Hi, the national blood service is tendering for cells that move trays of sample tubes between benches and analysers. I want us to bid a three-axis Cartesian robot. With a few regional labs on the same framework we'd build about 300 a year. It carries 10 kg, gripper included, over at least 850 mm along, 450 mm out and 250 mm up and down, at 1, 0.8 and 0.4 m/s, and repeats within ±0.1 mm.

It sits on a raised bed that grips it with 10 mm T-bolts along both long sides. The tool must get 150 mm below the underside of our base, and the work strip must start within 100 mm of the base's side. Trolleys come in from the far side of the strip, so nothing can stand there. Behind the base is a staff aisle, where moving parts may stick out 100 mm at most. Keep the whole thing within 1.75 x 1.35 m and 125 kg. Their gripper has four M5 screws on 30 x 26 mm and two 5 mm pins 40 mm apart. It runs indoors, two shifts, with dust about, so the guides have to stay clean. The load must stay up when the power fails. Supply is 400 V three-phase; the cabinet and outside cables are another lot, so give each motor one plug.

Bids are scored on price and on ten years of upkeep: greasing without opening anything, and wear parts from catalogues. Aim for a works cost under €9,000 without the cabinet. We're an aluminium machining and assembly shop. Our longest milling table takes 1.6 m, we can't harden steel or grind long parts, and the fitters align with hand tools, not measuring machines.

# The design

**One side open, and a tool that goes below the base**

The trolleys settle the layout first. A gantry with a second rail beyond the work strip would be stiffer, but that side must stay open. So the arm has to stand out from a single base, and the base's guides must take the whole overhang.

I stack three linear modules: X along the bed, Y outward and Z vertical. I turn Y on edge, with its 145 mm width upright and its 64 mm height lying across. Bending stiffness of a profile of given weight goes roughly with the square of its depth, so this gives about (145/64)² = 5 times the stiffness of the same profile laid flat.

On Z the carriage stays on the arm and the frame travels. A fixed frame would have to hang down among the trays all the time. The price is that the Z motor rides up and down too. At the bottom the tool face is 168 mm below the base's underside; at the top it is 121 mm above it.

The controlled ranges come to 976, 513.5 and 290 mm. Y's inner limit leaves 20 mm between the Z frame and the base, so the tool's axis starts 55 + 20 = 75 mm from the base's side.

**What the overhang does**

My mass estimates are 6 kg for the moving Z frame with its motor, 8 kg for the Y carriage, adapter and Z carriage, and 39 kg for the X carriage, bracket and arm. With the payload, 24 kg hangs 688 mm from the base's middle line. I count all 39 kg at the arm's middle, 384 mm out, which errs high. The moment is 9.81 × (24 × 0.688 + 39 × 0.384) = 309 N m. The X rails are 123 mm apart with two runner blocks each, so that is 309/0.123/2 = 1.26 kN a block, plus about 0.15 kN of weight.

An emergency stop is harder. From 1.2 m/s in an estimated 31 mm, X slows at 1.2²/(2 × 0.031) = 23 m/s². The same masses then yaw the carriage with about 730 N m. Over blocks 200 mm apart that is another 1.8 kN each, sideways. With the load at rest that makes about 3.2 kN, against a catalogue rating of roughly 20 kN for size 25. Y gets size 20 and Z size 15, rated at roughly 10 and 6 kN. Y's own stop, at 56 m/s² over an estimated 9 mm, loads them most: 10 × 56 × 0.42 = 235 N m, which with the direct push on Z's blocks, or the Z module's sideways offset on Y's, comes to at most about 2 kN a block.

**Drives that fit the floor and the aisle**

A toothed belt along X would be cheaper, but it puts a long, stretching span between motor and load, and I have ±0.1 mm to hold. I use preloaded ball screws throughout. On X a 32 mm lead gives 1 m/s at 1,875 rpm; a 10 mm lead would need 6,000. Y has a 20 mm lead and Z 10 mm. The motors run at 2,250, 3,000 and 3,000 rpm, which gives 1.2, 1.0 and 0.5 m/s. The X screw runs free over at most 1.27 m beyond its nut. With a root of about 27 mm it whirls near 3,150 rpm, and 80% of that is 2,520.

An inline X motor would add its 193 mm and at least 75 mm of shaft and coupling to a 1,490 mm module, 1.76 m in all. That is just over the 1.75 m. With only the 850 mm of travel asked for it would fit, but I'd rather spend the floor on travel. I fold the motor alongside with a 1:1 belt, and the belt housing adds only 66 mm. Y gets the same layout for the aisle's sake: its motor sits alongside the arm, and the moving tail stands only 41 mm behind the base. Z has room above, so its motor is inline through a bellows coupling, which saves a belt.

At 85% efficiency the X motor's rated 6 N m gives 2π × 6 × 0.85/0.032 = 1,000 N for 63 kg; the rotating parts take roughly half of it. Y has 750 N for 24 kg. Z has 390 N against a weight of 16 × 9.81 = 157 N. That weight puts 157 × 0.01/2π = 0.25 N m on the Z screw, and the motor's brake holds 1.8 N m.

The X belt runs on 36-tooth AT5 pulleys, 57.3 mm in pitch diameter. The peak of 17 N m pulls 593 N, so 300 N in each span just keeps the slack side taut. On Y, 494 N stands against 2 × 250 N. A jack screw sets this by drawing the motor out in its slots.

**Aluminium where we can cut it, steel where we buy it**

The price decides how the long pieces are made. An X frame milled from solid would start as 0.2 × 0.1 × 1.395 m of aluminium, 75 kg, most of it chips. At 300 a year I can pay for dies. Frames, covers, carriages, connection plates, belt housings, bracket and clamps are extruded in 6063-T6, and we mill just seats, ends and openings. The die then gives the T-slots, strip channels and long grease ducts at no extra cost. It does take sixteen profiles. The longest frame, 1,395 mm, fits our table.

End blocks, adapter and Z flange are milled from 6061-T6, since each needs bores and pockets from two sides. The drive covers are laser-cut sheet. The strip deflectors are moulded in acetal, because their curved shell would be slow to machine twelve times a robot.

The fitters get edges to press against. Each rail seat is milled in one cut with its reference edge. Two dowels put every end block's bore on the screw's axis. Only the first row of runner blocks lies against a flank of the carriage; the other flank is relieved by 0.2 mm, so the second row takes its place from its rail. Pairs of centring rings square the joints between the axes.

**Keeping dust out and grease going in**

A fixed cover closes the middle of each frame. The two gaps beside it, through which the carriage's ribs pass, are closed by polyurethane strips that travel with the carriage, turn round the deflectors and return under the rails. Grease goes in at nipples in the ends of each connection plate. It passes down one rib to the galleries, the nut and all four runner blocks.

**Joints and stops**

The Y frame lies on the bracket's face, held by clamps with twelve M6 screws and located by two rings 160 mm apart. At rest the rings alone could carry it: 309/0.16 = 1.9 kN on 10 × 2 mm, about 97 MPa, where 6063-T6 yields from about 170. They could not take a hard stop of Z, fully out and going down. That raises the moment to some 770 N m, or 4.8 kN and 240 MPa, so clamp friction must do the work. With 9 kN in each screw the levers press about 3.3 kN each. At a friction of 0.15 and a mean radius of 95 mm, that holds about 570 N m on the face and as much again under the noses.

Polyurethane rings are the last stops. Y's inner one sits on a 96 mm sleeve, because the module is long enough to drive Z into the base. The nut meets that buffer 9.5 mm before contact.

**Building and servicing it**

Rails go on first, then the carriage with its screw, the cover and the strips. End blocks and bearings follow, then the connection plate and the drive. The bracket goes on X, the finished Y module on the bracket, then the adapter and the Z module. Each motor has one angled socket; the outside cables' chains screw to the bracket, the adapter and the Z drive block. Bonding leads join the X and Z motors to their frames, and the bracket to the Y motor and the Y frame. The base and the adapter also have terminals for the installation's earth. A belt is reached by taking off an end cover and sliding out the front cover.

**Against the brief**

- Payload of 10 kg: met for drives and guides; the Y clamps in a hard stop are to be tested.
- Travel: met, 976 x 513.5 x 290 mm.
- Speed: met, 1.2, 1.0 and 0.5 m/s.
- Depth below the base: met, 168 mm. Start of the strip: met, 75 mm beside a flush bed. Bed bolts that stand out push Y's inner limit out by as much; up to 25 mm still meets it and leaves 488 mm of travel.
- Far side open: met on the floor. The arm's end hangs over it, 177 mm above the base's underside, and would strike a taller trolley, so we must ask the buyer for their height. Aisle: met, 41 mm for moving parts; the fixed X drive stands out about 245 mm at one end.
- People on both sides: missed; nothing keeps them from an arm that passes at up to 1.2 m/s. Before release it needs fixed screens on the aisle side and the ends, and between the end screens a light curtain that stops the drives. Still to be worked out are the screens' height and how they are held at the bed, and the curtain's distance from the arm, which grows with the stopping time. The curtain must also lie clear of parked trolleys, which may take more than the 0.15 m left of the 1.35 m. The model has neither the screens nor the curtain yet.
- Floor space and mass: met by the robot alone, at about 1.56 x 1.20 m and an estimated 110 kg; both must still be checked with the screens and curtain.
- Bed and gripper: met, a 10 mm slot in each side of the base, and the M5 and pin pattern in the lower Z block.
- Load held without power: met, 1.8 against 0.25 N m.
- 400 V and one plug a motor: met.
- Clean guides: closed by cover and strips; two-shift life is to be tested. For guides and ball screws, ten years must also be worked out from the buyer's cycle.
- Upkeep: greasing from outside is met on the robot itself; whether the nipples can be reached with the screens up must still be checked. Catalogue wear parts: met for belts, bearings and guides; missed for the ball screws, whose journals and grease groove are made to order, for the strips, which are cut and punched, and for our own deflectors. We keep all three in stock for the ten years, and must ask the buyer before we bid whether spares from our own stock will do here.
- Repeating within ±0.1 mm: to be tested, at full reach.
- €9,000: not costed; the sixteen dies, the screens and the curtain weigh on it, and must be priced first.
- Shop limits: met. The 1,395 mm frame fits the table, hardened guides and screws are bought, and edges, dowels and rings do the aligning.

Some margins are too thin to release. X's estimated 31 mm stop has 32 mm before its buffer; its limits must come in, for which it has 126 mm of travel to spare. The belts have about 1% of tension in hand at peak torque; they must be set tighter, once the load on shafts and bearings is worked out. By estimate the buffers use 11 of 13.5 mm on X, 6 of 7.5 on Y and 3.2 of 5 on Z. Stops, buffers and the Y clamps all need testing. The adapter's screws lie partly under the Z plate, so Z must come off first.

design.py (build123d, millimetres) builds the pieces and their assembly, and ends with product, the parts list, where each made piece names the folder of its shop programs. Part 1 of 3:

FILE: design.py
"""Three-axis cantilever Cartesian robot: three enclosed ball-screw modules, an angle bracket and an adapter."""

import math
from collections import defaultdict, namedtuple
from functools import cache
from itertools import product as grid

from build123d import *


def columns(kind, **rows):
    """One record for each column of a table of sizes."""
    record = namedtuple(kind, rows)
    return [record(*column) for column in zip(*rows.values())]


Slot = namedtuple("Slot", "opening lip width depth")
Screw = namedtuple("Screw", "d length")
Bearing = namedtuple("Bearing", "code bore outside width")
Stud = namedtuple("Stud", "at out lug", defaults=[None])

# Module frame: x from the frame's drive end, y across from its middle, z up from its underside.
X, Y, Z = columns(
    "Module",
    name=("X", "Y", "Z"),
    width=(200, 145, 110),
    height=(100, 64, 49),
    length=(1395, 857, 485),
    stroke=(1040, 544, 310),  # from buffer to buffer
    stop_sleeve=(0, 96, 0),  # sets Y's inner buffer forward, so that the nut is stopped before the Z module meets the base
    overtravel=(32, 20, 10),  # from each limit to its buffer, or to the base: a stop from full speed at peak thrust takes 31, 9 and 3
    at=(697.5, 602, 242.5),  # where the carriage's middle stands
    axis=(58, 34, 25),  # height of the ball screw
    # Frame and cover
    strip_y=(65, 44, 33),
    gap=(20, 14, 12),  # between frame and cover
    strip_width=(24, 17, 15),
    lip=(7, 6, 5),  # thickness of the edges that guide the strips
    side_grooves=([(82, 87.5, 3), (44, 47, 2)], [(59, 62, 1.5), (6, 12, 3.5)], [(45, 47, 1.5), (6, 11.5, 2.5)]),  # from, to, depth
    wall=(7, 5, 3.5),
    trough=((43, 22), (31, 8), (24, 3.5)),  # half width and floor under the screw, with flanks at 45 degrees
    channel=((14, 19), (3, 6.5), (2.5, 5.5)),  # floor and roof of the strip's return way
    lobe=((86.5, 87.5), (59.5, 52.5), (44, 38.5)),  # inner corner of the upper screw port
    cover_web=(3.5, 3, 2.5),
    cover_draw=(0.15, 0.1, 0.05),  # milled so much shorter than the frame, so that its screws draw it taut
    cover_port=((37.5, 93.5), (29, 58.5), (22, 44.5)),
    cover_rib=((14, 88), (12, 53), (7, 39)),  # width and underside
    lube_x=(104, 57.5, 49),  # grease holes in the frame, from its middle
    lube_z=(81, 47, 33),
    lube_d=(16, 10, 10),
    # Guides
    rail_size=(25, 20, 15),
    rail=((23, 22), (20, 15.5), (15, 10)),  # width, height
    rail_y=(61.5, 44, 33.5),
    rail_z=(32, 15, 14),
    rail_edge=((4, 3), (5.5, 3), (3, 2)),  # width and height of the reference edge outside each rail
    rail_pitch=(60, 60, 40),
    rail_screw=(Screw(6, 25), Screw(5, 16), Screw(3, 12)),
    rail_sink=(9, 7.5, 4.5),
    runner=((84, 48, 36, 5.5), (69, 42, 28, 6), (59, 32, 16, 4)),  # length, width, top and underside above the rail's foot
    runner_x=(100, 52, 43),
    runner_holes=(35, 32, 25),
    runner_port=(35.5, 29.5, 25),  # top grease port in the end cap, from the middle
    runner_screw=(Screw(6, 16), Screw(5, 10), Screw(3, 8)),
    runner_grip=(9, 3.5, 4),  # deck left under the screw's head
    # Ball screw, with a nut whose flange is after DIN 69051
    screw_d=(32, 20, 16),
    lead=(32, 20, 10),
    nut=((50, 76), (36, 67), (28, 35)),  # body: diameter, length
    nut_flange=((80, 62, 12), (58, 44, 10), (48, 40, 10)),  # diameter, across flats, thickness
    nut_circle=(65, 47, 38),
    nut_screw=(Screw(8, 25), Screw(6, 20), Screw(5, 20)),
    fixed=(Bearing("7204", 20, 47, 14), Bearing("7202", 15, 35, 11), Bearing("7001", 12, 28, 8)),
    floating=(Bearing("6004", 20, 42, 12), Bearing("6002", 15, 32, 9), Bearing("6000", 10, 26, 8)),
    fixed_at=(8, 7, 6),  # shoulder of the fixed pair, from the frame's end
    shim_bore=(39, 29, 23),
    collar=(26, 20, 15),
    locknut=((32, 10), (25, 8), (20, 7)),
    lock_z=(6, 3.5, 3.5),  # the locknut's set screw, from its bearing face
    circlip=((19, 1.2, 2.6), (14.3, 1, 2.2), (9.6, 1, 1.8)),  # DIN 471: groove diameter, thickness, radial width
    journal=(17, 12, 10),  # under the root of the locknut's thread
    buffer_d=(48, 35, 28),  # passes between the heads of the nut's screws
    end_cap=(7, 7, 6.5),
    # Carriage
    carriage=(300, 180, 145),
    deck=((86.5, 86), (66, 51.5), (50.5, 37.5)),  # half width, top
    hump=((28, 90), (22, 56), (17, 43)),  # half width, top
    rib=(16, 11, 10),
    cup=(8, 6, 5),  # drive-in grease nipples
    # Connection plate
    plate=((310, 27), (190, 20), (155, 16)),
    plate_slot=(Slot(10, 5, 20, 12.5), Slot(8, 3, 14, 8), Slot(6, 2.5, 10, 6)),
    plate_slots_y=((20, 60), (20, 55), (18,)),
    plate_screws_x=((30, 120), (20, 62), (15, 43)),
    plate_screw=(Screw(8, 20), Screw(6, 16), Screw(5, 12)),
    plate_grip=(6, 6, 4),
    dowel=((6, 16), (5, 12), (4, 12)),
    dowel_x=(55, 0, 0),
    rings_x=(70, 53, 53),  # centring rings
    duct_z=(11.5, 8.5, 7),  # grease duct above the plate's underside
    grease_x=(0, 41, 29),  # cross duct to one rib of the carriage
    grease_side=(1, -1, -1),
    cross_duct=((83, 7.5), (65, 7), (49, 6)),  # y and z of its mouth
    duct_plug=(Screw(10, 10), Screw(8, 8), Screw(6, 6)),
    # End blocks
    drive_block=(50, 45, 36),
    idle_block=(45, 41, 36),
    block_foot=((11, 30), (0.5, 0.5), (0, 0)),  # underside in the middle and at the sides; Y's stands back, so that only its frame lies on the bracket
    block_screw=(Screw(8, 55), Screw(6, 50), Screw(5, 40)),
    block_screws=((92, 43, 93), (64.5, 7.5, 57.5), (48.5, 7, 43)),  # y, lower z, upper z
    block_dowels=((44, 20.5), (28.5, 5.5), (20, 4)),  # y, z; reamed within 0.02 of the rail seats and reference edge
    block_marks=((), ((57.5, 21), (57.5, 32.5)), ((38.5, 22.5),)),  # y, z of the shallow rings in the drive block's face
    block_seat=(38, 35, 27),  # under the screws' heads
    notches=((84.5, 35, 85.5), (58.5, 13.5, 51.5), (43, 12.5, 37.5)),  # inner corners: y, lower z, upper z
    cover_screw=(Screw(6, 50), Screw(4, 35), Screw(3, 25)),
    cover_seat=(38, 25, 17),
    deflector_r=(20, 15, 12),
    mount=((34, 24), (30.5, 15), (18.5, 12)),  # screws of the drive's housing, from the axis
    mount_screw=(Screw(6, 20), Screw(5, 16), Screw(4, 16)),
    mount_grip=(6.5, 6, 8),
    # Servo motor, in the three flange sizes of one range
    motor=(116, 82, 58),
    motor_body=(177, 201, 119),
    motor_length=(193, 224, 138),
    motor_flange=(14, 11, 6),
    motor_flutes=(155, 131, 77),  # length of the wide flutes and their ribs, up to the seam
    pilot=(95, 50, 40),
    bolt_circle=(130, 95, 63),
    motor_screw=(Screw(8, 40), Screw(6, 30), Screw(4, 12)),
    shaft=((19, 50), (14, 30), (9, 20)),
    motor_bearing=(Bearing("6204", 20, 47, 14), Bearing("6202", 15, 35, 11), Bearing("6000", 10, 26, 8)),
    stack=((40, 110), (32, 132), (22, 52)),  # laminations, from the flange
    rear_wall=(132, 150, 80),
    socket=(23, 17, 17),  # M23 and M17 hybrid sockets
    socket_at=(161, 175, 97),
    torque=((6, 17), (2.8, 11), (0.73, 3.4)),  # N m: rated, peak
    rpm=(2250, 3000, 3000),
)

# Belt side drives: x from the screw toward the motor, z outward from the end block.
X_DRIVE, Y_DRIVE = columns(
    "SideDrive",
    module=(X, Y),
    toward=((0, -1, 0), (0, 0, -1)),  # where the motor lies, in the module's frame
    motor_turn=(0, -90),
    centres=(270, 157.5),
    ends=((-57, 343), (-40, 222.5)),
    section=((116, 66), (88, 51)),
    web=(13, 12),
    belt_floor=(13, 4),  # the Y belt runs in a channel in the web, close to the motor's flange
    wall=(4, 3.5),
    ports=([(0, 9), (52.5, 46), (-52.5, 46)], [(0, 6.5), (39.5, 34), (-39.5, 34)]),
    port_screw=(Screw(4, 10), Screw(3, 8)),
    teeth=(36, 28),  # AT5
    belt_width=(25, 16),
    pulley_z=(12.5, 3.5),  # both shafts fill their clamping units to the top of the nut
    hub=(45, 34),  # seats of the pulley's flanges
    bush=((35, 36, 7), (26, 27, 5)),  # clamping unit: outside, hexagon, its height
    motor_plate=((106, 70, 9.53), (78, 56, 9.53)),  # square, opening, thickness
    bearing_cover=((72, 8, 48, 39), (55, 7, 36, 29)),  # flange, its thickness, pilot, bore
    bearing_circle=(60, 45),
    bearing_screw=(Screw(5, 12), Screw(4, 10)),
)
DRIVES = {"X": X_DRIVE, "Y": Y_DRIVE}

PITCH = {3: 0.5, 4: 0.7, 5: 0.8, 6: 1, 8: 1.25, 10: 1.5}
CLEAR = {3: 3.4, 4: 4.5, 5: 5.5, 6: 6.6, 8: 9}  # ISO 273, medium
HEAD = {3: 5.5, 4: 7, 5: 8.5, 6: 10, 8: 13}  # ISO 4762
KEY = {3: 2.5, 4: 3, 5: 4, 6: 5, 8: 6}
SINK = {3: 6, 4: 7.5, 5: 9.5, 6: 11, 8: 14}
BUTTON = {3: (5.7, 1.65, 2), 4: (7.6, 2.2, 2.5)}  # ISO 7380: head, height, key

DIE_R = 0.4  # corners of the extrusions
LEAD_IN = 0.5
SLIP = 0.04  # play of a pilot, taken off the spigot
PLATE_GAP = 1  # between frame and connection plate
RAIL_PAD = 1
RIB_BEVEL = 2.5  # lets the nut's flange pass the cover's ribs
RAIL_PLAY = 0.03
FLANK_RELIEF = 0.2  # beside the second row of runner blocks, which takes its place from its rail
CAP = 2  # thickness of the caps in the rails
STRIP, STRIP_GROOVE, STRIP_PLAY = 1, 1.6, 0.3
STRIP_LAND = (2, 1.5)  # width and bevel of the lands that carry the return run by its edges
STRIP_SEAT = 20  # length of the step at each end of a rib
STRIP_CLAMP, STRIP_HOLES, STRIP_TAKE_UP, STRIP_SCREW = (18, 10, 0.91), 9, 2, Screw(3, 8)
POCKET_R, POCKET_PLAY = 3.5, 0.6  # deflector pockets
DEFLECTOR_WALL, DEFLECTOR_BACK, DEFLECTOR_DRAFT, PEG, PEG_PRESS = 2.5, 2, 0.6, (4, 8), 0.09
BUFFER_SEAT, SPACER, FLOAT, WAVE_WASHER, WAVE_PRELOAD = 3, 3, 1.5, (3, 0.4), 0.4
BUFFER_PLAY, BUFFER_BORE, BUFFER_GROOVE, BUFFER_BARB = 0.2, 3, (2, 1.5), 0.7  # bore: over the screw; groove: over the seat, width
SLEEVE, SLEEVE_FLANGE = 42, 6  # stop sleeve: diameter, thickness of its flange
SLEEVE_HOLES, SLEEVE_SCREW, SLEEVE_GRIP = 48, Screw(3, 25), 19
END_CAP_WALL, END_CAP_RECESS, LOCK_SCREW = 1.5, 1, 3
MARK = (7, 0.3)
BEARING_SEAL = (0.6, 0.3)  # thickness, recess
SHIM, SEAT_PRESS, DOWEL_PRESS, RUBBER_PRESS, CAP_PRESS = 0.5, 0.006, 0.02, 0.5, 0.09  # the bearing seat is k5
NOTCH_R = 5
NIPPLE, CUP_LENGTH, CUP_PRESS = Screw(6, 5), 4, 0.03
DUCT, RIB_DUCT, GREASE_WAY, MAGNET = 5, 4, 3, (4, 3)
GALLERY, GALLERY_PLUG, PLUG_RECESS = 3.3, Screw(4, 5), 1  # along the carriage over each row of runner blocks
O_RING, O_RING_SEAT = (4, 1.5), (7.6, 1.15)  # under the plate and on each runner block
RUNNER_PORT, NUT_GROOVE = (2, 8), (4, 1)  # bore and pad; width and depth
RING, RING_SEAT = (10, 4), 2.1  # centring ring

BASE_SLOT, BASE_SLOT_Z = Slot(10, 4, 17, 11), 25  # in the sides of the X frame
BASE_VOIDS = [(2.5, 37, 5, 17), (48, 83, 4, 10)]  # y from, to, z from, to
X_PLATE_STEP, CAM_HOLES_X, CAM_SCREW = (8, 6), (22, 81), Screw(5, 8)
COVER_NOTCH = 14  # in the X idle block
Y_PLATE_SLOT, Y_PLATE_SLOT_Z = Slot(8, 2.5, 12, 7), 10
Y_KEYWAY, Y_KEYWAY_X = (74, RING[0]), 52  # centring slot in the Y frame, from its idle end
Y_SCORE = (-31, 2, 1)  # reference groove in the Y frame: y, width, depth
Y_RINGS_X = (45, 205)
Y_STUD_BOSS = 20  # top of the thick part of the Y frame's wall
Z_PAD, Z_PAD_RISE = 54, 5
Z_CHAIN_HOLES = (20, 20)  # in the back of the Z drive block, for a cable chain's end: y, distance from the frame
TOOL_HOLES, TOOL_SCREW, TOOL_PINS, TOOL_PIN = (15, 13), Screw(5, 10), 20, (5, 8)  # tool face

SHEET, FRONT_SHEET, FRONT_RECESS, FRONT_GROOVE, PORT_WALL = 1.52, 1.9, 3, (2.2, 1.5), 2.5
TAKE_UP = 4  # travel of the motor in its slots
TENSION_BLOCK, TENSION_HOLES, TENSION_SCREW = (9.525, 32), 22, Screw(4, 16)  # square bar and its length
JACK_SCREW, JACK_GAP = Screw(5, 20), 4  # draws the motor out to 300 N a span on X and 250 N on Y
PILOT_HEIGHT, COVER_PILOT, SHAFT_SHOULDER = 2.5, 2, 3.5
AT5, AT5_UNDER, BELT_BACK, BELT_TOOTH = 5, 1.22, 1.5, (3.6, 1.2, 25)  # ISO 17396; tooth: root, height, flank angle
AT5_GROOVE, AT5_RADII = (2.7, 1.1), (0.7, 0.3)  # ISO 17396; floor, depth; at the tips, at the floor
PULLEY_MARGIN, PULLEY_FLANGE, PULLEY_PRESS, PULLEY_EDGE, PULLEY_SPACER = 0.75, (2, 2.5), 0.09, 0.3, 25  # flange: thickness, height

Z_FLANGE, Z_FLANGE_HEIGHT, Z_FLANGE_TOP = 49, 50, 7.5
Z_FLANGE_BORES, KEY_HOLE, KEY_PLUG, KEY_PLUG_HEAD = (23, 34), 6, 5, (9, 1.5)
COUPLING, COUPLING_HUB, COUPLING_Z = (32, 40), 14, 4
MOTOR_CORNER, MOTOR_SEAM, SOCKET_PAD, SOCKET_RISE, SOCKET_RING = 5, 0.5, (27, 7), 28, 15
ELBOW, ELBOW_REACH, ELBOW_BACK, ELBOW_EDGE, LEAD_WAY = 27, 28, 13, 5, 12
SOCKET_RIBS = 12
BRAKE = (61, 78)  # from the Z motor's flange
EARTH_STUDS = 19  # on the X motor's flange
EARTH_SCREW, LUG, EARTH_WASHER, EARTH_WIRE = Screw(5, 8), (10, 1, 20), (5.3, 10, 0.6), 4  # lug: eye, thickness, reach

# Angle bracket: x from the middle of the X carriage, z up from its plate.
BRACKET_ENDS, BRACKET_HEIGHT, BRACKET_FACE, BRACKET_TOP = (-85, 210), 216, 37.5, 30
FOOT, FOOT_END, FOOT_CUT = (190, 15), 85, 41
KNEE_Z, SLOPE = 140, 20
FOOT_SCREWS_X, FOOT_SCREW = (55.5, 85.5), Screw(8, 25)
BRACKET_SLOT, BRACKET_SLOTS_Z, BRACKET_SLOT_X = Slot(8, 2.5, 13, 7), (169, 199), 20.5
BRACKET_VOIDS = [
    [(-28, 15), (24.5, 15), (24.5, 50), (-7, 72)],
    [(24.5, 58), (24.5, 130), (12.5, 126), (-4.5, 78.5)],
    [(24.5, 138), (24.5, 163), (14, 152)],
    [(24.5, 175), (24.5, 195), (13, 184)],
]
BRACKET_WALL = 13
Y_START, Y_RISE = -45, 122  # drive end and middle line of the Y frame
CLAMP, CLAMP_NOSE, CLAMP_GAP, CLAMP_HOLE = (15, 11.5), (3, 6), 0.5, 8  # nose: reach, underside
CLAMP_HEEL = (3, 0.8)  # width, and relief under the screw
CLAMP_PITCH, CLAMP_END, CLAMP_SCREW, CLAMP_GRIP = 40, 11, Screw(6, 16), 5
Y_CLAMPS = {4: 103, 2: 219}  # holes: middle along the Y frame
Z_PLATE_GROOVE = (6, 12, 4)  # from the plate's top, depth
ADAPTER, ADAPTER_CHAMFER, ADAPTER_RELIEF = (150, 190, 12), 23, (91, 1)
ADAPTER_SCREWS_X, ADAPTER_SCREW, ADAPTER_GRIP = 53, Screw(6, 12), 5.5
CHAIN_HOLES, CHAIN_SCREW = (35.5, 87), Screw(5, 8)  # for a cable chain's bracket
SLOT_NUT = 20

UP, DOWN, FORE, AFT, LEFT, RIGHT = (0, 0, 1), (0, 0, -1), (1, 0, 0), (-1, 0, 0), (0, 1, 0), (0, -1, 0)
SIDES = (1, -1)
ON_TOP, HANGING = (Align.CENTER, Align.CENTER, Align.MIN), (Align.CENTER, Align.CENTER, Align.MAX)

# Earth studs in bare threads: place, the way it faces, and the way its lug points; those without a lug take the installation's conductors
STUDS = {
    "X motor housing": [Stud((-X.motor / 2, -20, -X.motor_flange / 2), AFT, DOWN)],
    "X frame": [Stud((15, -X.width / 2, 9), RIGHT, FORE), Stud((15, X.width / 2, 9), LEFT)],
    "Y motor housing": [Stud((-Y.motor / 2, 0, -Y.motor_flange / 2), AFT, DOWN)],
    "Bracket": [Stud((-sum(FOOT_SCREWS_X) / 2, -60, FOOT[1]), UP, LEFT), Stud((BRACKET_FACE - BRACKET_WALL / 2, BRACKET_ENDS[1], 25), LEFT, FORE)],
    "Y frame": [Stud((330, -Y.width / 2, 16.5), RIGHT, AFT)],
    "Adapter": [Stud((0, -ADAPTER[1] / 2, (ADAPTER[2] + ADAPTER_RELIEF[1]) / 2), RIGHT)],
    "Z motor housing": [Stud((0, Z.motor / 2, -9), LEFT, FORE)],
    "Z frame": [Stud((30, -47, 0), DOWN, AFT)],
}


# ---------------------------------------------------------------- features

# A set of like holes: drilled, pointed (with the drill's cone), flat (bottomed), milled, reamed, sized (reamed to the floor), bored or tapped, from their mouths along way.
Holes = namedtuple("Holes", "label kind d depth way points through", defaults=[False])


def thread_depth(screw, grip):
    return math.ceil(2 * (screw.length - grip + 1.5 * PITCH[screw.d])) / 2


def core_depth(holes):
    """How deep the full diameter of the first drill goes in a blind hole."""
    return holes.depth + (2 * PITCH[holes.d] if holes.kind == "tapped" else 1 if holes.kind == "reamed" else 0)


def core_d(holes):
    return math.ceil(10 * (holes.d - PITCH[holes.d])) / 10 if holes.kind == "tapped" else round(holes.d - 0.2, 1)


def sink(table):
    """Cuts a table of holes into the part being built."""
    for holes in table:
        with Locations(*[Plane(point, z_dir=-Vector(holes.way)) for point in holes.points]):
            Cylinder(holes.d / 2, holes.depth, align=HANGING, mode=Mode.SUBTRACT)
            if holes.kind in ("tapped", "reamed") and not holes.through:
                Cylinder(core_d(holes) / 2, core_depth(holes), align=HANGING, mode=Mode.SUBTRACT)
            if holes.kind == "pointed":
                with Locations((0, 0, -holes.depth)):
                    Cone(0, holes.d / 2, 0.3 * holes.d, align=HANGING, mode=Mode.SUBTRACT)
            if holes.kind == "bored":
                Cone(holes.d / 2 - LEAD_IN, holes.d / 2 + LEAD_IN, 2 * LEAD_IN, mode=Mode.SUBTRACT)


def ring_seats(way, points):
    return Holes("centring rings", "milled", RING[0], RING_SEAT, way, points)


def stud_holes(host, kind="tapped"):
    return [Holes("earth stud", kind, EARTH_SCREW.d, thread_depth(EARTH_SCREW, EARTH_WASHER[2]), tuple(-v for v in stud.out), [stud.at]) for stud in STUDS[host]]


def both(*values):
    return sorted({side * value for value in values for side in SIDES})


def corners(x, y):
    return list(grid(both(x), both(y)))


def on_circle(diameter):
    return corners(*[diameter / math.sqrt(8)] * 2)


def outline(half, mode=Mode.ADD):
    """Adds a polygon that is given by its right half."""
    Polygon(*half, *[(-u, v) for u, v in reversed(half)], align=None, mode=mode)


def window(u0, u1, v0, v1, mode=Mode.SUBTRACT):
    """Cuts a rectangle on each side of the middle line."""
    with Locations(*[(u, (v0 + v1) / 2) for u in both((u0 + u1) / 2)]):
        Rectangle(u1 - u0, v1 - v0, mode=mode)


def t_slots(slot, *mouths):
    """Cuts T-slots; a mouth is (u, v, angle), and faces up at angle 0."""
    with Locations(*[Location((u, v), angle) for u, v, angle in mouths]):
        outline([(slot.width / 2, -slot.depth), (slot.width / 2, -slot.lip), (slot.opening / 2, -slot.lip), (slot.opening / 2, 1)], Mode.SUBTRACT)


def turned(points):
    """A solid of revolution about z, from (diameter, z) points."""
    with BuildPart() as part:
        with BuildSketch(Plane.XZ):
            Polygon(*[(d / 2, z) for d, z in points], align=None)
        revolve(axis=Axis.Z)
    return part.part


@cache
def make_ring(bore, outside, height):
    with BuildPart() as part:
        with BuildSketch():
            Circle(outside / 2)
            Circle(bore / 2, mode=Mode.SUBTRACT)
        extrude(amount=height)
    return part.part


# ---------------------------------------------------------------- sizes that follow

def strip_z(m):
    """Middle of the strip's upper run and of its return run."""
    return m.height - m.lip / 2, sum(m.channel) / 2


def peg_z(m):
    return (m.channel[1] + m.rail_z - RAIL_PAD) / 2


def deck_z(m):
    return m.rail_z + m.runner[2]


def rib_top(m):
    return m.height + PLATE_GAP


def plate_top(m):
    return rib_top(m) + m.plate[1]


def buffer_reach(m):
    return (m.length - m.carriage - m.nut_flange[2] - m.stroke - m.stop_sleeve) / 2


def travel(m):
    """From buffer to buffer, counted from where the carriage stands."""
    first = m.stop_sleeve + buffer_reach(m) + m.nut_flange[2] + m.carriage / 2 - m.at
    return [first, first + m.stroke]


def limits(m):
    """The controller's range. Inward, that of Y is counted from the side of the base; its buffer stands in between."""
    first, last = travel(m)
    if m is Y:
        first = (X.width + Z.width) / 2 - Y_START - Y.at
    return [first + m.overtravel, last - m.overtravel]


def fixed_end(m):
    return m.fixed_at + 2 * m.fixed.width


def floating_at(m):
    return m.fixed_at + FLOAT


def rail_holes_x(m):
    count = int((m.length - 30) // m.rail_pitch)
    return [m.length / 2 + (k - count / 2) * m.rail_pitch for k in range(count + 1)]


def block_screw_points(m):
    y, *heights = m.block_screws
    return list(grid(both(y), heights))


def block_dowel_points(m):
    return [(y, m.block_dowels[1]) for y in both(m.block_dowels[0])]


def cover_screw_points(m):
    return [(y, m.cover_port[1]) for y in both(m.cover_port[0])]


def runner_screw_points(m):
    return [(x + u, y + v) for x, y in corners(m.runner_x, m.rail_y) for u, v in corners(*[m.runner_holes / 2] * 2)]


def plate_screw_points(m):
    return list(grid(both(*m.plate_screws_x), both(m.strip_y)))


def dowel_points(m):
    return [(side * m.dowel_x, side * m.strip_y) for side in SIDES]


def strip_clamp_x(m):
    return (m.carriage - STRIP_CLAMP[0]) / 2


def strip_screws_x(m):
    return both(*[strip_clamp_x(m) + side * STRIP_HOLES / 2 for side in SIDES])


def gallery(m):
    """y and z of the grease ducts that run along the carriage."""
    return (m.strip_y + m.rail_y) / 2, (deck_z(m) + m.deck[1]) / 2


def cup_z(m):
    return max(gallery(m)[1], m.deck[1] - m.cup / 2 - 2)


def runner_port_points(m):
    return corners(m.runner_x - m.runner_port, m.rail_y)


def rib_way(m):
    """Where the grease passes from the plate into the carriage."""
    return m.grease_x, m.grease_side * m.strip_y


def pocket(m):
    """Width, height and depth of a deflector's pocket, and its middle height."""
    upper, lower = strip_z(m)
    return m.strip_width + 5, upper - lower + STRIP + 2 * POCKET_PLAY, DEFLECTOR_BACK + m.deflector_r + STRIP + POCKET_PLAY, (upper + lower) / 2


def clamp_holes_x(count):
    return [(k - (count - 1) / 2) * CLAMP_PITCH for k in range(count)]


# ---------------------------------------------------------------- module: frame, cover, carriage, plate

def frame_section(m, stock=0):
    edge, side = m.strip_y + m.gap / 2, m.width / 2
    ledge, datum, (half, floor) = m.rail_z - RAIL_PAD, m.rail_y + m.rail[0] / 2, m.trough
    (upper, lower), guide, groove = strip_z(m), m.strip_width / 2 + STRIP_PLAY, STRIP_GROOVE / 2
    inner = [(side - m.wall, ledge)]
    if m is X:  # the wall is thicker round the lower screw port
        port_top = m.block_screws[1] + m.block_screw.d
        inner = [(side - m.wall, port_top + m.wall), (m.lobe[0], port_top), (m.lobe[0], ledge)]
    if m is Y:  # and here for the earth stud
        inner = [(side - m.wall, Y_STUD_BOSS), (m.lobe[0], Y_STUD_BOSS), (m.lobe[0], ledge)]
    land = m.strip_width / 2 - STRIP_LAND[0]
    channel = [(land - STRIP_LAND[1], m.channel[0] - lower), (land, -groove), (guide, -groove)]
    with BuildSketch() as section:
        outline([(side, 0), (side, m.height), (edge, m.height), (edge, m.height - m.lip), (m.lobe[0], m.height - m.lip), m.lobe,
                 (side - m.wall, m.lobe[1]), *inner, (half, ledge), (half - ledge + floor, floor)])
        window(datum - m.rail[0], datum, ledge, m.rail_z + stock, Mode.ADD)
        window(datum - stock, datum + m.rail_edge[0], ledge, m.rail_z + m.rail_edge[1], Mode.ADD)  # milled in one cut with the seats
        window(m.strip_y, m.strip_y + guide, upper - groove, upper + groove)
        with Locations(*[(y, lower) for y in both(m.strip_y)]):  # the lands keep the strip off the ends of the rail screws' holes
            outline(channel + [(u, -v) for u, v in reversed(channel)], Mode.SUBTRACT)
        for low, high, depth in m.side_grooves:
            window(side - depth, side, low, high)
        if m is X:
            t_slots(BASE_SLOT, (side, BASE_SLOT_Z, -90), (-side, BASE_SLOT_Z, 90))
            for void in BASE_VOIDS:
                window(*void)
        if m is Y:
            with Locations((Y_SCORE[0], 0)):
                Rectangle(Y_SCORE[1], 2 * Y_SCORE[2], mode=Mode.SUBTRACT)
        fillet([v for v in section.vertices() if math.dist((abs(v.X), v.Y), (datum, m.rail_z)) > 0.01], DIE_R)
    return section.sketch


def frame_holes(m):
    table = [Holes("rail screws", "tapped", m.rail_screw.d, m.rail_z - m.channel[1], DOWN, [(x, y, m.rail_z) for y in both(m.rail_y) for x in rail_holes_x(m)], True)]
    for x, way in ((0, FORE), (m.length, AFT)):
        table += [
            Holes("end block screws", "tapped", m.block_screw.d, thread_depth(m.block_screw, m.block_seat), way, [(x, y, z) for y, z in block_screw_points(m)]),
            Holes("end block dowels", "sized", m.dowel[0] - DOWEL_PRESS, m.dowel[1] / 2, way, [(x, y, z) for y, z in block_dowel_points(m)]),
            Holes("deflector pegs", "drilled", PEG[0], PEG[1] + 1, way, [(x, y, peg_z(m)) for y in both(m.strip_y)]),
        ]
    for side, way in zip(SIDES, (RIGHT, LEFT)):
        points = [(m.length / 2 + x, side * m.width / 2, m.lube_z) for x in both(m.lube_x)]
        table.append(Holes("grease holes", "flat", m.lube_d, m.width / 2 - m.lobe[0] + 0.5, way, points, True))
    if m is Y:
        table.append(ring_seats(UP, [(x, 0, 0) for x in Y_RINGS_X]))
    return table + stud_holes(f"{m.name} frame")


@cache
def make_frame(name):
    m = MODULES[name]
    with BuildPart() as frame:
        extrude(Plane.YZ * frame_section(m), m.length, dir=FORE)
        sink(frame_holes(m))
        if m is Y:
            with BuildSketch():
                with Locations((m.length - Y_KEYWAY_X, 0)):
                    SlotOverall(*Y_KEYWAY)
            extrude(amount=RING_SEAT, mode=Mode.SUBTRACT)
    return frame.part


def cover_section(m):
    edge, (port, _), (rib, under) = m.strip_y - m.gap / 2, m.cover_port, m.cover_rib
    with BuildSketch() as section:
        outline([(port - rib / 2, m.height - m.cover_web), (port - rib / 2, under + RIB_BEVEL), (port - rib / 2 + RIB_BEVEL, under),
                 (port + rib / 2, under), (port + rib / 2, m.height - m.lip), (edge, m.height - m.lip), (edge, m.height)])
        window(m.strip_y - m.strip_width / 2 - STRIP_PLAY, m.strip_y, strip_z(m)[0] - STRIP_GROOVE / 2, strip_z(m)[0] + STRIP_GROOVE / 2)
        fillet(section.vertices(), DIE_R)
    return section.sketch


def cover_ends(m):
    return m.cover_draw / 2, m.length - m.cover_draw / 2


def cover_holes(m):
    depth = thread_depth(m.cover_screw, m.cover_seat)
    return [Holes("cover screws", "tapped", m.cover_screw.d, depth, way, [(x, y, z) for y, z in cover_screw_points(m)]) for x, way in zip(cover_ends(m), (FORE, AFT))]


@cache
def make_cover(name):
    m = MODULES[name]
    with BuildPart() as cover:
        extrude(Plane.YZ.offset(cover_ends(m)[0]) * cover_section(m), m.length - m.cover_draw, dir=FORE)
        sink(cover_holes(m))
    return cover.part


def boss(m):
    """Half width and underside of the carriage's nut housing; the first row of runner blocks lies against its -y flank."""
    return m.rail_y - m.runner[1] / 2, m.axis - m.nut_flange[1] / 2


def carriage_section(m, stock=0):
    (flank, under), (half, top), seat = boss(m), m.deck, deck_z(m) - stock
    with BuildSketch() as section:
        outline([(flank - 3, under), (flank + stock, under + 3 + stock), (flank + stock, seat), (half, seat), (half, top), (m.hump[0], top), m.hump])
        window(m.strip_y - m.rib / 2, m.strip_y + m.rib / 2, top, rib_top(m) + stock, Mode.ADD)
        fillet([v for v in section.vertices() if not (abs(v.Y - seat) < 0.01 and abs(v.X) < half - 1)], DIE_R)
        with Locations((0, m.axis)):
            Circle(m.screw_d / 2 + 2, mode=Mode.SUBTRACT)
        with Locations(*[(y, gallery(m)[1]) for y in both(gallery(m)[0])]):
            Circle(GALLERY / 2, mode=Mode.SUBTRACT)
    return section.sketch


def plug_depth(plug):
    return thread_depth(plug, -PLUG_RECESS)


def carriage_holes(m):
    end, (half, top), seat, step = -m.carriage / 2, m.deck, deck_z(m), strip_z(m)[0] - STRIP / 2
    runner, head_z, (duct_y, duct_z) = m.runner_screw.d, deck_z(m) + m.runner_grip, gallery(m)
    table = [
        Holes("runner block screws", "drilled", CLEAR[runner], top - seat, DOWN, [(x, y, top) for x, y in runner_screw_points(m)], True),
        Holes("runner block screw heads", "flat", SINK[runner], top - head_z, DOWN, [(x, y, top) for x, y in runner_screw_points(m)]),
        Holes("plate screws", "tapped", m.plate_screw.d, thread_depth(m.plate_screw, m.plate_grip), DOWN, [(x, y, rib_top(m)) for x, y in plate_screw_points(m)]),
        Holes("dowels", "reamed", m.dowel[0] - DOWEL_PRESS, m.dowel[1] / 2, DOWN, [(x, y, rib_top(m)) for x, y in dowel_points(m)]),
        Holes("strip screws", "tapped", STRIP_SCREW.d, thread_depth(STRIP_SCREW, STRIP + STRIP_CLAMP[2]), DOWN, [(x, y, step) for x, y in grid(strip_screws_x(m), both(m.strip_y))]),
        feed := Holes("grease way from the plate", "flat", RIB_DUCT, rib_top(m) - duct_z, DOWN, [(*rib_way(m), rib_top(m))]),
        Holes("O-ring seat", "flat", *O_RING_SEAT, DOWN, feed.points),
        ports := Holes("grease ways to the runner blocks", "drilled", GREASE_WAY, duct_z - seat, UP, [(x, y, seat) for x, y in runner_port_points(m)]),
        Holes("O-ring seats", "flat", *O_RING_SEAT, UP, ports.points),
        *[Holes("gallery plugs", "tapped", GALLERY_PLUG.d, plug_depth(GALLERY_PLUG), way, [(x, y, duct_z) for y in both(duct_y)]) for x, way in ((end, FORE), (-end, AFT))],
        Holes("nut seat", "bored", m.nut[0], m.nut[1] + 1, FORE, [(end, 0, m.axis)]),
        Holes("nut screws", "tapped", m.nut_screw.d, thread_depth(m.nut_screw, m.nut_flange[2]), FORE, [(end, y, m.axis + z) for y, z in on_circle(m.nut_circle)]),
        Holes("magnet", "flat", MAGNET[0] + 0.1, MAGNET[1], RIGHT, [(0, half, cup_z(m))]),
    ]
    for side, way in zip(SIDES, (RIGHT, LEFT)):
        table += [
            cups := Holes("grease cups", "sized", m.cup, CUP_LENGTH + 0.5, way, [(x, side * half, cup_z(m)) for x in both(m.lube_x)]),
            Holes("grease way to the nut", "pointed", core_d(cups), half - m.nut[0] / 4, way, cups.points[:1]),
            Holes("grease way", "pointed", core_d(cups), half - m.rail_y + 2, way, cups.points[1:]),
        ]
    return table


@cache
def make_carriage(name):
    m = MODULES[name]
    with BuildPart() as carriage:
        extrude(Plane.YZ * carriage_section(m), m.carriage / 2, dir=FORE, both=True)
        with Locations(*[(x, 0, strip_z(m)[0] - STRIP / 2) for x in both((m.carriage - STRIP_SEAT) / 2)]):
            Box(STRIP_SEAT, m.width, m.lip + PLATE_GAP, align=ON_TOP, mode=Mode.SUBTRACT)
        with Locations((0, boss(m)[0], deck_z(m))):
            Box(m.carriage, 2 * FLANK_RELIEF, m.height, align=HANGING, mode=Mode.SUBTRACT)
        sink(carriage_holes(m))
    return carriage.part


def plate_section(m, stock=0):
    side, thick = m.width / 2, m.plate[1]
    with BuildSketch() as section:
        outline([(side, -stock), (side, thick + stock)])
        t_slots(m.plate_slot, *[(y, thick, 0) for y in both(*m.plate_slots_y)])
        if m is X:
            window(side - X_PLATE_STEP[0], side, -stock, X_PLATE_STEP[1])
        if m is Y:
            t_slots(Y_PLATE_SLOT, (side, Y_PLATE_SLOT_Z, -90), (-side, Y_PLATE_SLOT_Z, 90))
        if m is Z:
            window(side - Z_PLATE_GROOVE[2], side, thick - Z_PLATE_GROOVE[1], thick - Z_PLATE_GROOVE[0])
        fillet([v for v in section.vertices() if 0 < v.Y < thick], DIE_R)
        with Locations((0, m.duct_z)):
            Circle(DUCT / 2, mode=Mode.SUBTRACT)
    return section.sketch


def plate_holes(m):
    (length, thick), d, plug, (mouth, duct_z) = m.plate, m.plate_screw.d, m.duct_plug, m.cross_duct
    inward, start = (0, -m.grease_side, 0), [(m.grease_x, m.grease_side * mouth, duct_z)]
    table = [
        Holes("plate screws", "drilled", CLEAR[d], m.plate_grip, UP, [(x, y, 0) for x, y in plate_screw_points(m)], True),
        Holes("plate screw heads", "flat", SINK[d], thick - m.plate_grip, DOWN, [(x, y, thick) for x, y in plate_screw_points(m)]),
        Holes("dowels", "reamed", m.dowel[0] + DOWEL_PRESS, m.dowel[1] / 2 + 0.5, UP, [(x, y, 0) for x, y in dowel_points(m)]),
        Holes("grease way", "drilled", GREASE_WAY, duct_z, UP, [(*rib_way(m), 0)]),
        ring_seats(DOWN, [(x, 0, thick) for x in both(m.rings_x)]),
        Holes("mouth of the cross duct", "pointed", plug.d + 1, m.width / 2 - mouth, inward, [(m.grease_x, m.grease_side * m.width / 2, duct_z)]),
        plugged := Holes("duct plug", "tapped", plug.d, plug_depth(plug), inward, start),
        Holes("cross duct", "pointed", core_d(plugged), mouth, inward, start),
    ]
    for side, along, across in zip(SIDES, (AFT, FORE), (RIGHT, LEFT)):
        table.append(Holes("grease nipple", "tapped", NIPPLE.d, thread_depth(NIPPLE, 0), along, [(side * length / 2, 0, m.duct_z)]))
        if m is X:
            table.append(Holes("switch cam holes", "tapped", *CAM_SCREW, across, [(x, side * m.width / 2, m.duct_z) for x in both(*CAM_HOLES_X)]))
    return table


@cache
def make_plate(name):
    m = MODULES[name]
    with BuildPart() as plate:
        extrude(Plane.YZ * plate_section(m), m.plate[0] / 2, dir=FORE, both=True)
        sink(plate_holes(m))
    return plate.part


# ---------------------------------------------------------------- module: end blocks (x across, y up, z outward from the frame's end)

def block_outline(m):
    (low, shoulder), side = m.block_foot, m.width / 2
    return [(side - shoulder + low, low), *[(side, shoulder)] * (shoulder > low), (side, m.height)]


def block_holes(m, thick):
    d, cover = m.block_screw.d, m.cover_screw.d
    table = [
        Holes("frame screws", "drilled", CLEAR[d], m.block_seat, UP, [(x, y, 0) for x, y in block_screw_points(m)], True),
        Holes("cover screws", "drilled", CLEAR[cover], m.cover_seat, UP, [(x, y, 0) for x, y in cover_screw_points(m)], True),
        Holes("cover screw heads", "flat", SINK[cover], thick - m.cover_seat, DOWN, [(x, y, thick) for x, y in cover_screw_points(m)]),
        Holes("dowels", "reamed", m.dowel[0] + DOWEL_PRESS, m.dowel[1] / 2 + 0.5, UP, [(x, y, 0) for x, y in block_dowel_points(m)]),
        Holes("buffer seat", "bored", m.buffer_d, BUFFER_SEAT, UP, [(0, m.axis, 0)]),
        Holes("screw passage", "bored", m.screw_d + BUFFER_BORE, m.fixed_at - BUFFER_SEAT, UP, [(0, m.axis, BUFFER_SEAT)], True),  # the wall round it backs the buffer
    ]
    if m is X:  # the lower screws lie above the notches
        table.append(Holes("frame screw heads", "flat", SINK[d], thick - m.block_seat, DOWN, [(x, m.block_screws[1], thick) for x in both(m.block_screws[0])]))
    return table


def end_block(m, thick):
    """What both end blocks share: outline, corner notches, deflector pockets and the groove for the buffer's bead."""
    width, height, depth, middle = pocket(m)
    inner, low, high = m.notches
    with BuildPart() as block:
        with BuildSketch():
            outline(block_outline(m))
        extrude(amount=thick)
        with BuildSketch():
            with Locations(*[(x, middle) for x in both(m.strip_y)]):
                RectangleRounded(width, height, POCKET_R)
        extrude(amount=depth, mode=Mode.SUBTRACT)
        with Locations((0, m.axis, BUFFER_SEAT)):
            Cylinder((m.buffer_d + BUFFER_GROOVE[0]) / 2, BUFFER_GROOVE[1], align=HANGING, mode=Mode.SUBTRACT)
        with BuildSketch(Plane.XY.offset(m.block_seat)):
            with Locations(*grid(both(inner + m.height / 2), (low - m.height / 2, high + m.height / 2))):
                RectangleRounded(m.height, m.height, NOTCH_R)
        extrude(amount=thick, mode=Mode.SUBTRACT)
        if m is Z:  # raised pad
            with BuildSketch(Plane.XZ):
                for side in SIDES:
                    Polygon(*[(side * x, z) for x, z in ((Z_PAD / 2, thick), (Z_PAD / 2 + Z_PAD_RISE, thick - Z_PAD_RISE), (m.width, thick - Z_PAD_RISE), (m.width, thick))], align=None)
            extrude(amount=m.height, both=True, mode=Mode.SUBTRACT)
    return block.part


def drive_block_holes(m):
    thick, face, table = m.drive_block, m.drive_block, block_holes(m, m.drive_block)
    if drive := DRIVES.get(m.name):
        flange, recess, *_ = drive.bearing_cover
        face, screw = thick - recess, drive.bearing_screw
        table += [
            Holes("bearing cover recess", "flat", flange + 0.4, recess, DOWN, [(0, m.axis, thick)]),
            Holes("bearing cover screws", "tapped", screw.d, thread_depth(screw, bearing_cover_grip(drive)), DOWN, [(x, m.axis + y, face) for x, y in bearing_screw_points(drive)]),
        ]
    if m.block_marks:
        table.append(Holes("rings in the face", "flat", *MARK, DOWN, [(x, y, thick - Z_PAD_RISE * (m is Z)) for across, y in m.block_marks for x in both(across)]))
    if m.stop_sleeve:  # its screws lie under the bearing cover
        table += [
            Holes("stop sleeve screws", "drilled", CLEAR[SLEEVE_SCREW.d], SLEEVE_GRIP, UP, [(x, m.axis, 0) for x in both(SLEEVE_HOLES / 2)], True),
            Holes("stop sleeve screw heads", "flat", SINK[SLEEVE_SCREW.d], face - SLEEVE_GRIP, DOWN, [(x, m.axis, face) for x in both(SLEEVE_HOLES / 2)]),
        ]
    if m is Z:
        table.append(Holes("chain bracket", "tapped", *CHAIN_SCREW, LEFT, [(x, 0, Z_CHAIN_HOLES[1]) for x in both(Z_CHAIN_HOLES[0])]))
    under = m.block_foot[0]
    return table + [
        # A slotted socket turns the locknut from the end, and a straight key reaches its set screw from below
        Holes("key hole for the locknut", "drilled", CLEAR[LOCK_SCREW], m.axis - under - m.fixed.outside / 2 + 0.5, LEFT, [(0, under, fixed_end(m) + SPACER + m.lock_z)], True),
        Holes("fixed bearing seat", "bored", m.fixed.outside, face - m.fixed_at, DOWN, [(0, m.axis, face)]),
        Holes("housing screws", "tapped", m.mount_screw.d, thread_depth(m.mount_screw, m.mount_grip), DOWN, [(x, m.axis + y, thick) for x, y in corners(*m.mount)]),
    ]


@cache
def make_drive_block(name):
    m = MODULES[name]
    with BuildPart() as block:
        add(end_block(m, m.drive_block))
        sink(drive_block_holes(m))
    return block.part


def idle_block_holes(m):
    thick = m.idle_block
    table = block_holes(m, thick) + [Holes("floating bearing seat", "bored", m.floating.outside, thick - m.fixed_at, DOWN, [(0, m.axis, thick)])]
    if m is Z:  # tool face
        table += [
            Holes("tool screws", "tapped", TOOL_SCREW.d, TOOL_SCREW.length, DOWN, [(x, m.axis + y, thick) for x, y in corners(*TOOL_HOLES)]),
            Holes("tool dowels", "reamed", *TOOL_PIN, DOWN, [(x, m.axis, thick) for x in both(TOOL_PINS)]),
        ]
    return table


@cache
def make_idle_block(name):
    m = MODULES[name]
    with BuildPart() as block:
        add(end_block(m, m.idle_block))
        sink(idle_block_holes(m))
        if m is X:  # the cover screws sit in open notches
            with BuildSketch(Plane.XY.offset(m.cover_seat)):
                with Locations(*[(x, y + COVER_NOTCH / 2) for x, y in cover_screw_points(m)]):
                    SlotCenterToCenter(COVER_NOTCH, COVER_NOTCH, rotation=90)
            extrude(amount=m.idle_block, mode=Mode.SUBTRACT)
    return block.part


def stop_sleeve_profile(m):
    """(diameter, z) from the spigot round the outside to the buffer's seat; z = 0 is the drive block's inner face."""
    bore, spigot, flange, tip, end = m.screw_d + BUFFER_BORE, m.buffer_d - BUFFER_PLAY, m.nut_flange[0], BUFFER_SEAT - LEAD_IN, -m.stop_sleeve
    return [(bore, tip), (spigot - 2 * LEAD_IN, tip), (spigot, tip - LEAD_IN), (spigot, 0), (flange, 0), (flange, -SLEEVE_FLANGE), (SLEEVE, -SLEEVE_FLANGE), (SLEEVE, end),
            (m.buffer_d + 2 * LEAD_IN, end), (m.buffer_d, end + LEAD_IN), (m.buffer_d, end + BUFFER_SEAT), (bore, end + BUFFER_SEAT)]


def stop_sleeve_holes():
    return [Holes("screws", "tapped", SLEEVE_SCREW.d, SLEEVE_FLANGE, DOWN, [(x, 0, 0) for x in both(SLEEVE_HOLES / 2)], True)]


@cache
def make_stop_sleeve(name):
    """Centred in the drive block's buffer seat, it offers the same seat further in. Its flange has the outline of the nut's."""
    m = MODULES[name]
    flange, flats, _ = m.nut_flange
    with BuildPart() as sleeve:
        add(turned(stop_sleeve_profile(m)))
        with Locations((0, 0, BUFFER_SEAT - m.stop_sleeve)):
            Cylinder((m.buffer_d + BUFFER_GROOVE[0]) / 2, BUFFER_GROOVE[1], align=HANGING, mode=Mode.SUBTRACT)
        with Locations(*[(0, y) for y in both(flats)]):
            Box(flange, flats, SLEEVE_FLANGE, align=HANGING, mode=Mode.SUBTRACT)
        sink(stop_sleeve_holes())
    return sleeve.part


@cache
def make_deflector(name):
    """Acetal shoe that turns a strip: x outward from the frame's end, y up from its middle, z across. A ribbed shell, parted at z = 0."""
    m = MODULES[name]
    width, _, _, middle = pocket(m)
    height, depth, half = strip_z(m)[0] - strip_z(m)[1] - STRIP, DEFLECTOR_BACK + m.deflector_r, m.strip_width / 2
    with BuildPart() as shoe:
        with BuildSketch() as rim:
            Rectangle(depth, height, align=(Align.MIN, Align.CENTER))
            fillet(rim.vertices().group_by(Axis.X)[-1], m.deflector_r)
        extrude(amount=half, taper=DEFLECTOR_DRAFT)
        with BuildSketch(Plane.XY.offset(DEFLECTOR_WALL / 2)) as hollow:
            with Locations((DEFLECTOR_WALL, 0)):
                Rectangle(depth - 2 * DEFLECTOR_WALL, height - 2 * DEFLECTOR_WALL, align=(Align.MIN, Align.CENTER))
            fillet(hollow.vertices().group_by(Axis.X)[-1], m.deflector_r - 2 * DEFLECTOR_WALL)
            fillet(hollow.vertices().group_by(Axis.X)[0], DEFLECTOR_WALL / 2)
        extrude(amount=half, taper=-DEFLECTOR_DRAFT, mode=Mode.SUBTRACT)
        with BuildSketch():  # posts that centre it in its pocket
            with Locations(*[(depth / 2, y) for y in both(height / 2 - m.deflector_r)]):
                Circle(DEFLECTOR_WALL / 2)
        extrude(amount=width / 2 - 0.2, taper=DEFLECTOR_DRAFT)
        fillet(shoe.edges().filter_by_position(Axis.Z, DEFLECTOR_WALL / 2, DEFLECTOR_WALL / 2).filter_by(Plane.XY), DEFLECTOR_WALL / 3)
        mirror(about=Plane.XY)
        with BuildSketch(Plane.YZ.offset(DEFLECTOR_WALL / 2)):
            with Locations((peg_z(m) - middle, 0)):
                Circle((PEG[0] + PEG_PRESS) / 2)
        extrude(amount=-PEG[1] - DEFLECTOR_WALL / 2)
        chamfer(shoe.edges().group_by(Axis.X)[0], LEAD_IN)
    return shoe.part


@cache
def make_strip(name):
    """A loop from one end of the carriage's rib round both deflectors to the other."""
    m = MODULES[name]
    (upper, lower), reach = strip_z(m), m.length + 2 * (DEFLECTOR_BACK + m.deflector_r)
    with BuildPart() as strip:
        with BuildSketch(Plane.XZ):
            with Locations((m.length / 2, (upper + lower) / 2)):
                RectangleRounded(reach + 2 * STRIP, upper - lower + STRIP, m.deflector_r + STRIP)
                RectangleRounded(reach, upper - lower - STRIP, m.deflector_r, mode=Mode.SUBTRACT)
            with Locations((m.at, upper)):
                Rectangle(m.carriage - 2 * STRIP_SEAT + 2, 2 * STRIP, mode=Mode.SUBTRACT)
        extrude(amount=m.strip_width / 2, both=True)
        with BuildSketch(Plane.XY.offset(upper)):  # slots that take up its slack; it lies in its grooves without tension
            with Locations(*[(m.at + x, 0) for x in strip_screws_x(m)]):
                SlotCenterToCenter(STRIP_TAKE_UP, CLEAR[STRIP_SCREW.d])
        extrude(amount=STRIP, both=True, mode=Mode.SUBTRACT)
    return strip.part


@cache
def make_strip_clamp():
    length, width, thick = STRIP_CLAMP
    with BuildPart() as clamp:
        with BuildSketch():
            RectangleRounded(length, width, 1)
            with GridLocations(STRIP_HOLES, 0, 2, 1):
                Circle(CLEAR[STRIP_SCREW.d] / 2, mode=Mode.SUBTRACT)
        extrude(amount=thick)
    return clamp.part


def spacer(bore, outside, length, edge=0.3):
    return turned([(bore, 0), (outside, 0), (outside, length), (bore + 2 * edge, length), (bore, length - edge)])


def spacer_ring_sizes(m):
    return m.fixed.bore + 0.1, m.collar, SPACER


@cache
def make_spacer_ring(name):
    return spacer(*spacer_ring_sizes(MODULES[name]))


# ---------------------------------------------------------------- belt side drives

def bearing_cover_grip(drive):
    return drive.bearing_cover[1] - drive.bearing_screw.d - 0.2


def bearing_screw_points(drive):
    return on_circle(drive.bearing_circle)


def bearing_cover_profile(drive):
    """(diameter, z) from the bearing outward; z = 0 is the end block's face."""
    m, (flange, thick, pilot, bore) = drive.module, drive.bearing_cover
    tip, spigot, pilot = fixed_end(m) + SHIM - m.drive_block, m.fixed.outside - SLIP, pilot - SLIP
    return [(bore, tip), (spigot - 2 * LEAD_IN, tip), (spigot, tip + LEAD_IN), (spigot, -thick), (flange, -thick), (flange, -0.1), (pilot, -0.1),
            (pilot, COVER_PILOT - LEAD_IN), (pilot - 2 * LEAD_IN, COVER_PILOT), (bore, COVER_PILOT)]


def bearing_cover_holes(drive):
    d, thick, points = drive.bearing_screw.d, drive.bearing_cover[1], [(x, y, 0) for x, y in bearing_screw_points(drive)]
    return [Holes("screws", "drilled", CLEAR[d], thick, DOWN, points, True), Holes("screw heads", "flat", SINK[d], thick - bearing_cover_grip(drive), DOWN, points)]


@cache
def make_bearing_cover(name):
    with BuildPart() as cover:
        add(turned(bearing_cover_profile(DRIVES[name])))
        sink(bearing_cover_holes(DRIVES[name]))
    return cover.part


def front_cover_z(drive):
    return drive.section[1] - FRONT_RECESS - FRONT_GROOVE[0]

def housing_section(drive, stock=0):
    (width, depth), lobe = drive.section, drive.port_screw.d / 2 + PORT_WALL
    inner, (port_y, port_z) = width / 2 - drive.wall, drive.ports[1]
    with BuildSketch() as section:
        outline([(width / 2, -stock), (width / 2, depth), (inner, depth), (inner, port_z + lobe + 2), (port_y - lobe, port_z + lobe - 1),
                 (port_y - lobe, port_z - lobe + 1), (inner, port_z - lobe - 2), (inner, drive.web)])
        window(inner, inner + FRONT_GROOVE[1], front_cover_z(drive), front_cover_z(drive) + FRONT_GROOVE[0])
        fillet([v for v in section.vertices() if v.Y > 0], DIE_R)
    return section.sketch


def housing_screw_points(drive):
    across, up = drive.module.mount
    return corners(across, up) if drive.toward[1] else corners(up, across)


def tension_block_x(drive):
    return drive.centres + drive.motor_plate[0] / 2 + JACK_GAP + TENSION_BLOCK[0] / 2


def motor_opening(drive):
    return drive.module.pilot + 0.2


def housing_holes(drive):
    m, screw = drive.module, drive.port_screw
    d = m.mount_screw.d
    return [
        Holes("pilot", "bored", drive.bearing_cover[2], drive.web, UP, [(0, 0, 0)], True),
        Holes("housing screws", "drilled", CLEAR[d], drive.web, UP, [(x, y, 0) for x, y in housing_screw_points(drive)], True),
        Holes("housing screw heads", "flat", SINK[d], drive.web - m.mount_grip, DOWN, [(x, y, drive.web) for x, y in housing_screw_points(drive)]),
        Holes("tension block screws", "tapped", TENSION_SCREW.d, drive.web, UP, [(tension_block_x(drive), y, 0) for y in both(TENSION_HOLES / 2)], True),
        *[Holes("end cover screws", "tapped", screw.d, thread_depth(screw, SHEET), way, [(x, y, z) for y, z in drive.ports]) for x, way in zip(drive.ends, (FORE, AFT))],
    ]


@cache
def make_belt_housing(name):
    drive, m = DRIVES[name], MODULES[name]
    with BuildPart() as housing:
        extrude(Plane.YZ.offset(drive.ends[0]) * housing_section(drive), drive.ends[1] - drive.ends[0], dir=FORE)
        sink(housing_holes(drive))
        with BuildSketch():  # slots in which the motor tensions the belt
            with Locations((drive.centres, 0)):
                SlotCenterToCenter(TAKE_UP, motor_opening(drive))
                with Locations(*on_circle(m.bolt_circle)):
                    SlotCenterToCenter(TAKE_UP, CLEAR[m.motor_screw.d])
        extrude(amount=drive.web, mode=Mode.SUBTRACT)
        if drive.belt_floor < drive.web:
            with BuildSketch(Plane.XY.offset(drive.belt_floor)):
                with Locations((drive.centres / 2, 0)):
                    SlotCenterToCenter(drive.centres, motor_opening(drive))
            extrude(amount=drive.web, mode=Mode.SUBTRACT)
    return housing.part


def front_cover_size(drive):
    return drive.ends[1] - drive.ends[0] - 0.8, drive.section[0] - 2 * (drive.wall - FRONT_GROOVE[1]) - 0.6


@cache
def make_front_cover(name):
    with BuildPart() as cover:
        with BuildSketch():
            RectangleRounded(*front_cover_size(DRIVES[name]), 1)
        extrude(amount=FRONT_SHEET)
    return cover.part


def end_cover_holes(drive):
    return [(y, z - drive.section[1] / 2) for y, z in drive.ports]


@cache
def make_end_cover(name):
    drive = DRIVES[name]
    with BuildPart() as cover:
        with BuildSketch():
            RectangleRounded(*drive.section, 1)
            with Locations(*end_cover_holes(drive)):
                Circle(CLEAR[drive.port_screw.d] / 2, mode=Mode.SUBTRACT)
        extrude(amount=SHEET)
    return cover.part


def motor_plate_holes(drive):
    m, (side, hole, thick) = drive.module, drive.motor_plate
    return [
        Holes("motor screws", "tapped", m.motor_screw.d, thick, DOWN, [(x, y, thick) for x, y in on_circle(m.bolt_circle)], True),
        Holes("jack screw", "tapped", JACK_SCREW.d, (side - hole) / 2 + 0.2, AFT, [(side / 2, 0, TENSION_BLOCK[0] / 2)], True),
    ]


@cache
def make_motor_plate(name):
    side, hole, thick = DRIVES[name].motor_plate
    with BuildPart() as plate:
        with BuildSketch():
            RectangleRounded(side, side, MOTOR_CORNER)
            Circle(hole / 2, mode=Mode.SUBTRACT)
            Rectangle(side, hole, align=(Align.MAX, Align.CENTER), mode=Mode.SUBTRACT)  # the belt leaves here
        extrude(amount=thick)
        sink(motor_plate_holes(DRIVES[name]))
    return plate.part


def tension_block_holes():
    bar = TENSION_BLOCK[0]
    return [
        Holes("screws", "drilled", CLEAR[TENSION_SCREW.d], bar, DOWN, [(0, y, bar) for y in both(TENSION_HOLES / 2)], True),
        Holes("jack screw", "drilled", CLEAR[JACK_SCREW.d], bar, AFT, [(bar / 2, 0, bar / 2)], True),
    ]


@cache
def make_tension_block():
    bar, length = TENSION_BLOCK
    with BuildPart() as block:
        Box(bar, length, bar, align=ON_TOP)
        sink(tension_block_holes())
    return block.part


def pulley_sizes(drive):
    """Tip diameter, hub diameter and length."""
    return round(drive.teeth * AT5 / math.pi - AT5_UNDER, 2), drive.hub, drive.belt_width + 2 * (PULLEY_MARGIN + PULLEY_FLANGE[0])


def pulley_section(drive):
    """Toothed bar with the AT5 form."""
    tip, (floor, depth), over = pulley_sizes(drive)[0] / 2, AT5_GROOVE, 0.5
    mouth = floor / 2 + (depth + over) * math.tan(math.radians(BELT_TOOTH[2]))
    with BuildSketch() as section:
        Circle(tip)
        with PolarLocations(tip - depth, drive.teeth):
            Polygon((0, -floor / 2), (depth + over, -mouth), (depth + over, mouth), (0, floor / 2), align=None, mode=Mode.SUBTRACT)
        fillet([v for v in section.vertices() if Vector(v).length > tip - 0.01], AT5_RADII[0])
        fillet([v for v in section.vertices() if abs(Vector(v).length - math.hypot(tip - depth, floor / 2)) < 0.001], AT5_RADII[1])
    return section.sketch


def pulley_profile(drive):
    """(diameter, z) of what the lathe leaves of the bar."""
    (tip, hub, length), bore, shoulder = pulley_sizes(drive), drive.bush[0], PULLEY_FLANGE[0]
    seat = hub + PULLEY_PRESS
    half = [(bore, LEAD_IN), (bore + 2 * LEAD_IN, 0), (seat - 2 * PULLEY_EDGE, 0), (seat, PULLEY_EDGE), (seat, shoulder), (tip + 1, shoulder)]
    return half + [(d, length - z) for d, z in reversed(half)]


@cache
def make_pulley(name):
    drive = DRIVES[name]
    with BuildPart() as pulley:
        extrude(pulley_section(drive), pulley_sizes(drive)[2], dir=UP)
        add(turned(pulley_profile(drive)), mode=Mode.INTERSECT)
    return pulley.part


def pulley_spacer_sizes(drive):
    return drive.module.shaft[0] + 0.1, PULLEY_SPACER, drive.pulley_z - SHAFT_SHOULDER


@cache
def make_pulley_spacer(name):
    return spacer(*pulley_spacer_sizes(DRIVES[name]))


def pulley_flange_sizes(drive):
    tip, hub, _ = pulley_sizes(drive)
    return hub, round(tip + 2 * PULLEY_FLANGE[1]), PULLEY_FLANGE[0]


@cache
def make_pulley_flange(name):
    return make_ring(*pulley_flange_sizes(DRIVES[name]))


@cache
def make_belt(name):
    drive = DRIVES[name]
    tip, (root, height, flank) = pulley_sizes(drive)[0], BELT_TOOTH
    with BuildPart() as belt:
        with BuildSketch():
            with Locations((drive.centres / 2, 0)):
                SlotCenterToCenter(drive.centres, tip + 2 * BELT_BACK)
                SlotCenterToCenter(drive.centres, tip, mode=Mode.SUBTRACT)
                for turn in (0, 180):  # teeth on the free spans only
                    with Locations(Rot(0, 0, turn) * Pos(0, (height - tip) / 2)), GridLocations(AT5, 0, int((drive.centres - tip / 2) / AT5), 1):
                        Trapezoid(root, height, 90 - flank)
        extrude(amount=drive.belt_width)
    return belt.part


@cache
def make_clamping_unit(name, bore):
    drive = DRIVES[name]
    (outside, hexagon, height), length = drive.bush, pulley_sizes(drive)[2]
    with BuildPart() as unit:
        Cylinder(outside / 2, length, align=ON_TOP)
        with BuildSketch(Plane.XY.offset(length)):
            RegularPolygon(hexagon / 2, 6, major_radius=False)
        extrude(amount=height)
        Hole(bore / 2)
        Box(outside, 1, length, align=(Align.MIN, Align.CENTER, Align.MIN), mode=Mode.SUBTRACT)
    return unit.part


# ---------------------------------------------------------------- inline drive of Z

def z_flange_spigot():
    return Z.fixed.outside - SLIP, Z.drive_block - fixed_end(Z) - SHIM


def key_hole_points():
    """In line with the clamp screws of the coupling's hubs."""
    return [(COUPLING[0] / 3, -Z_FLANGE / 2, COUPLING_Z + z) for z in (COUPLING_HUB / 2, COUPLING[1] - COUPLING_HUB / 2)]


def z_flange_holes():
    top, d, (small, large), spigot = Z_FLANGE_HEIGHT, Z.mount_screw.d, Z_FLANGE_BORES, z_flange_spigot()[1]
    return [
        Holes("locknut room", "flat", small, spigot + COUPLING_Z - 1, UP, [(0, 0, -spigot)], True),
        Holes("coupling room", "flat", large, top - COUPLING_Z + 1, DOWN, [(0, 0, top)]),
        Holes("motor pilot", "bored", Z.pilot, PILOT_HEIGHT + LEAD_IN, DOWN, [(0, 0, top)]),
        Holes("flange screws", "drilled", CLEAR[d], Z.mount_grip, UP, [(x, y, 0) for x, y in corners(*Z.mount)], True),
        Holes("flange screw heads", "flat", SINK[d], top - Z.mount_grip, DOWN, [(x, y, top) for x, y in corners(*Z.mount)]),
        Holes("motor screws", "tapped", Z.motor_screw.d, thread_depth(Z.motor_screw, Z.motor_flange), DOWN, [(x, y, top) for x, y in on_circle(Z.bolt_circle)]),
        Holes("key holes for the coupling", "drilled", KEY_HOLE, Z_FLANGE / 2 - 4, LEFT, key_hole_points()),
    ]
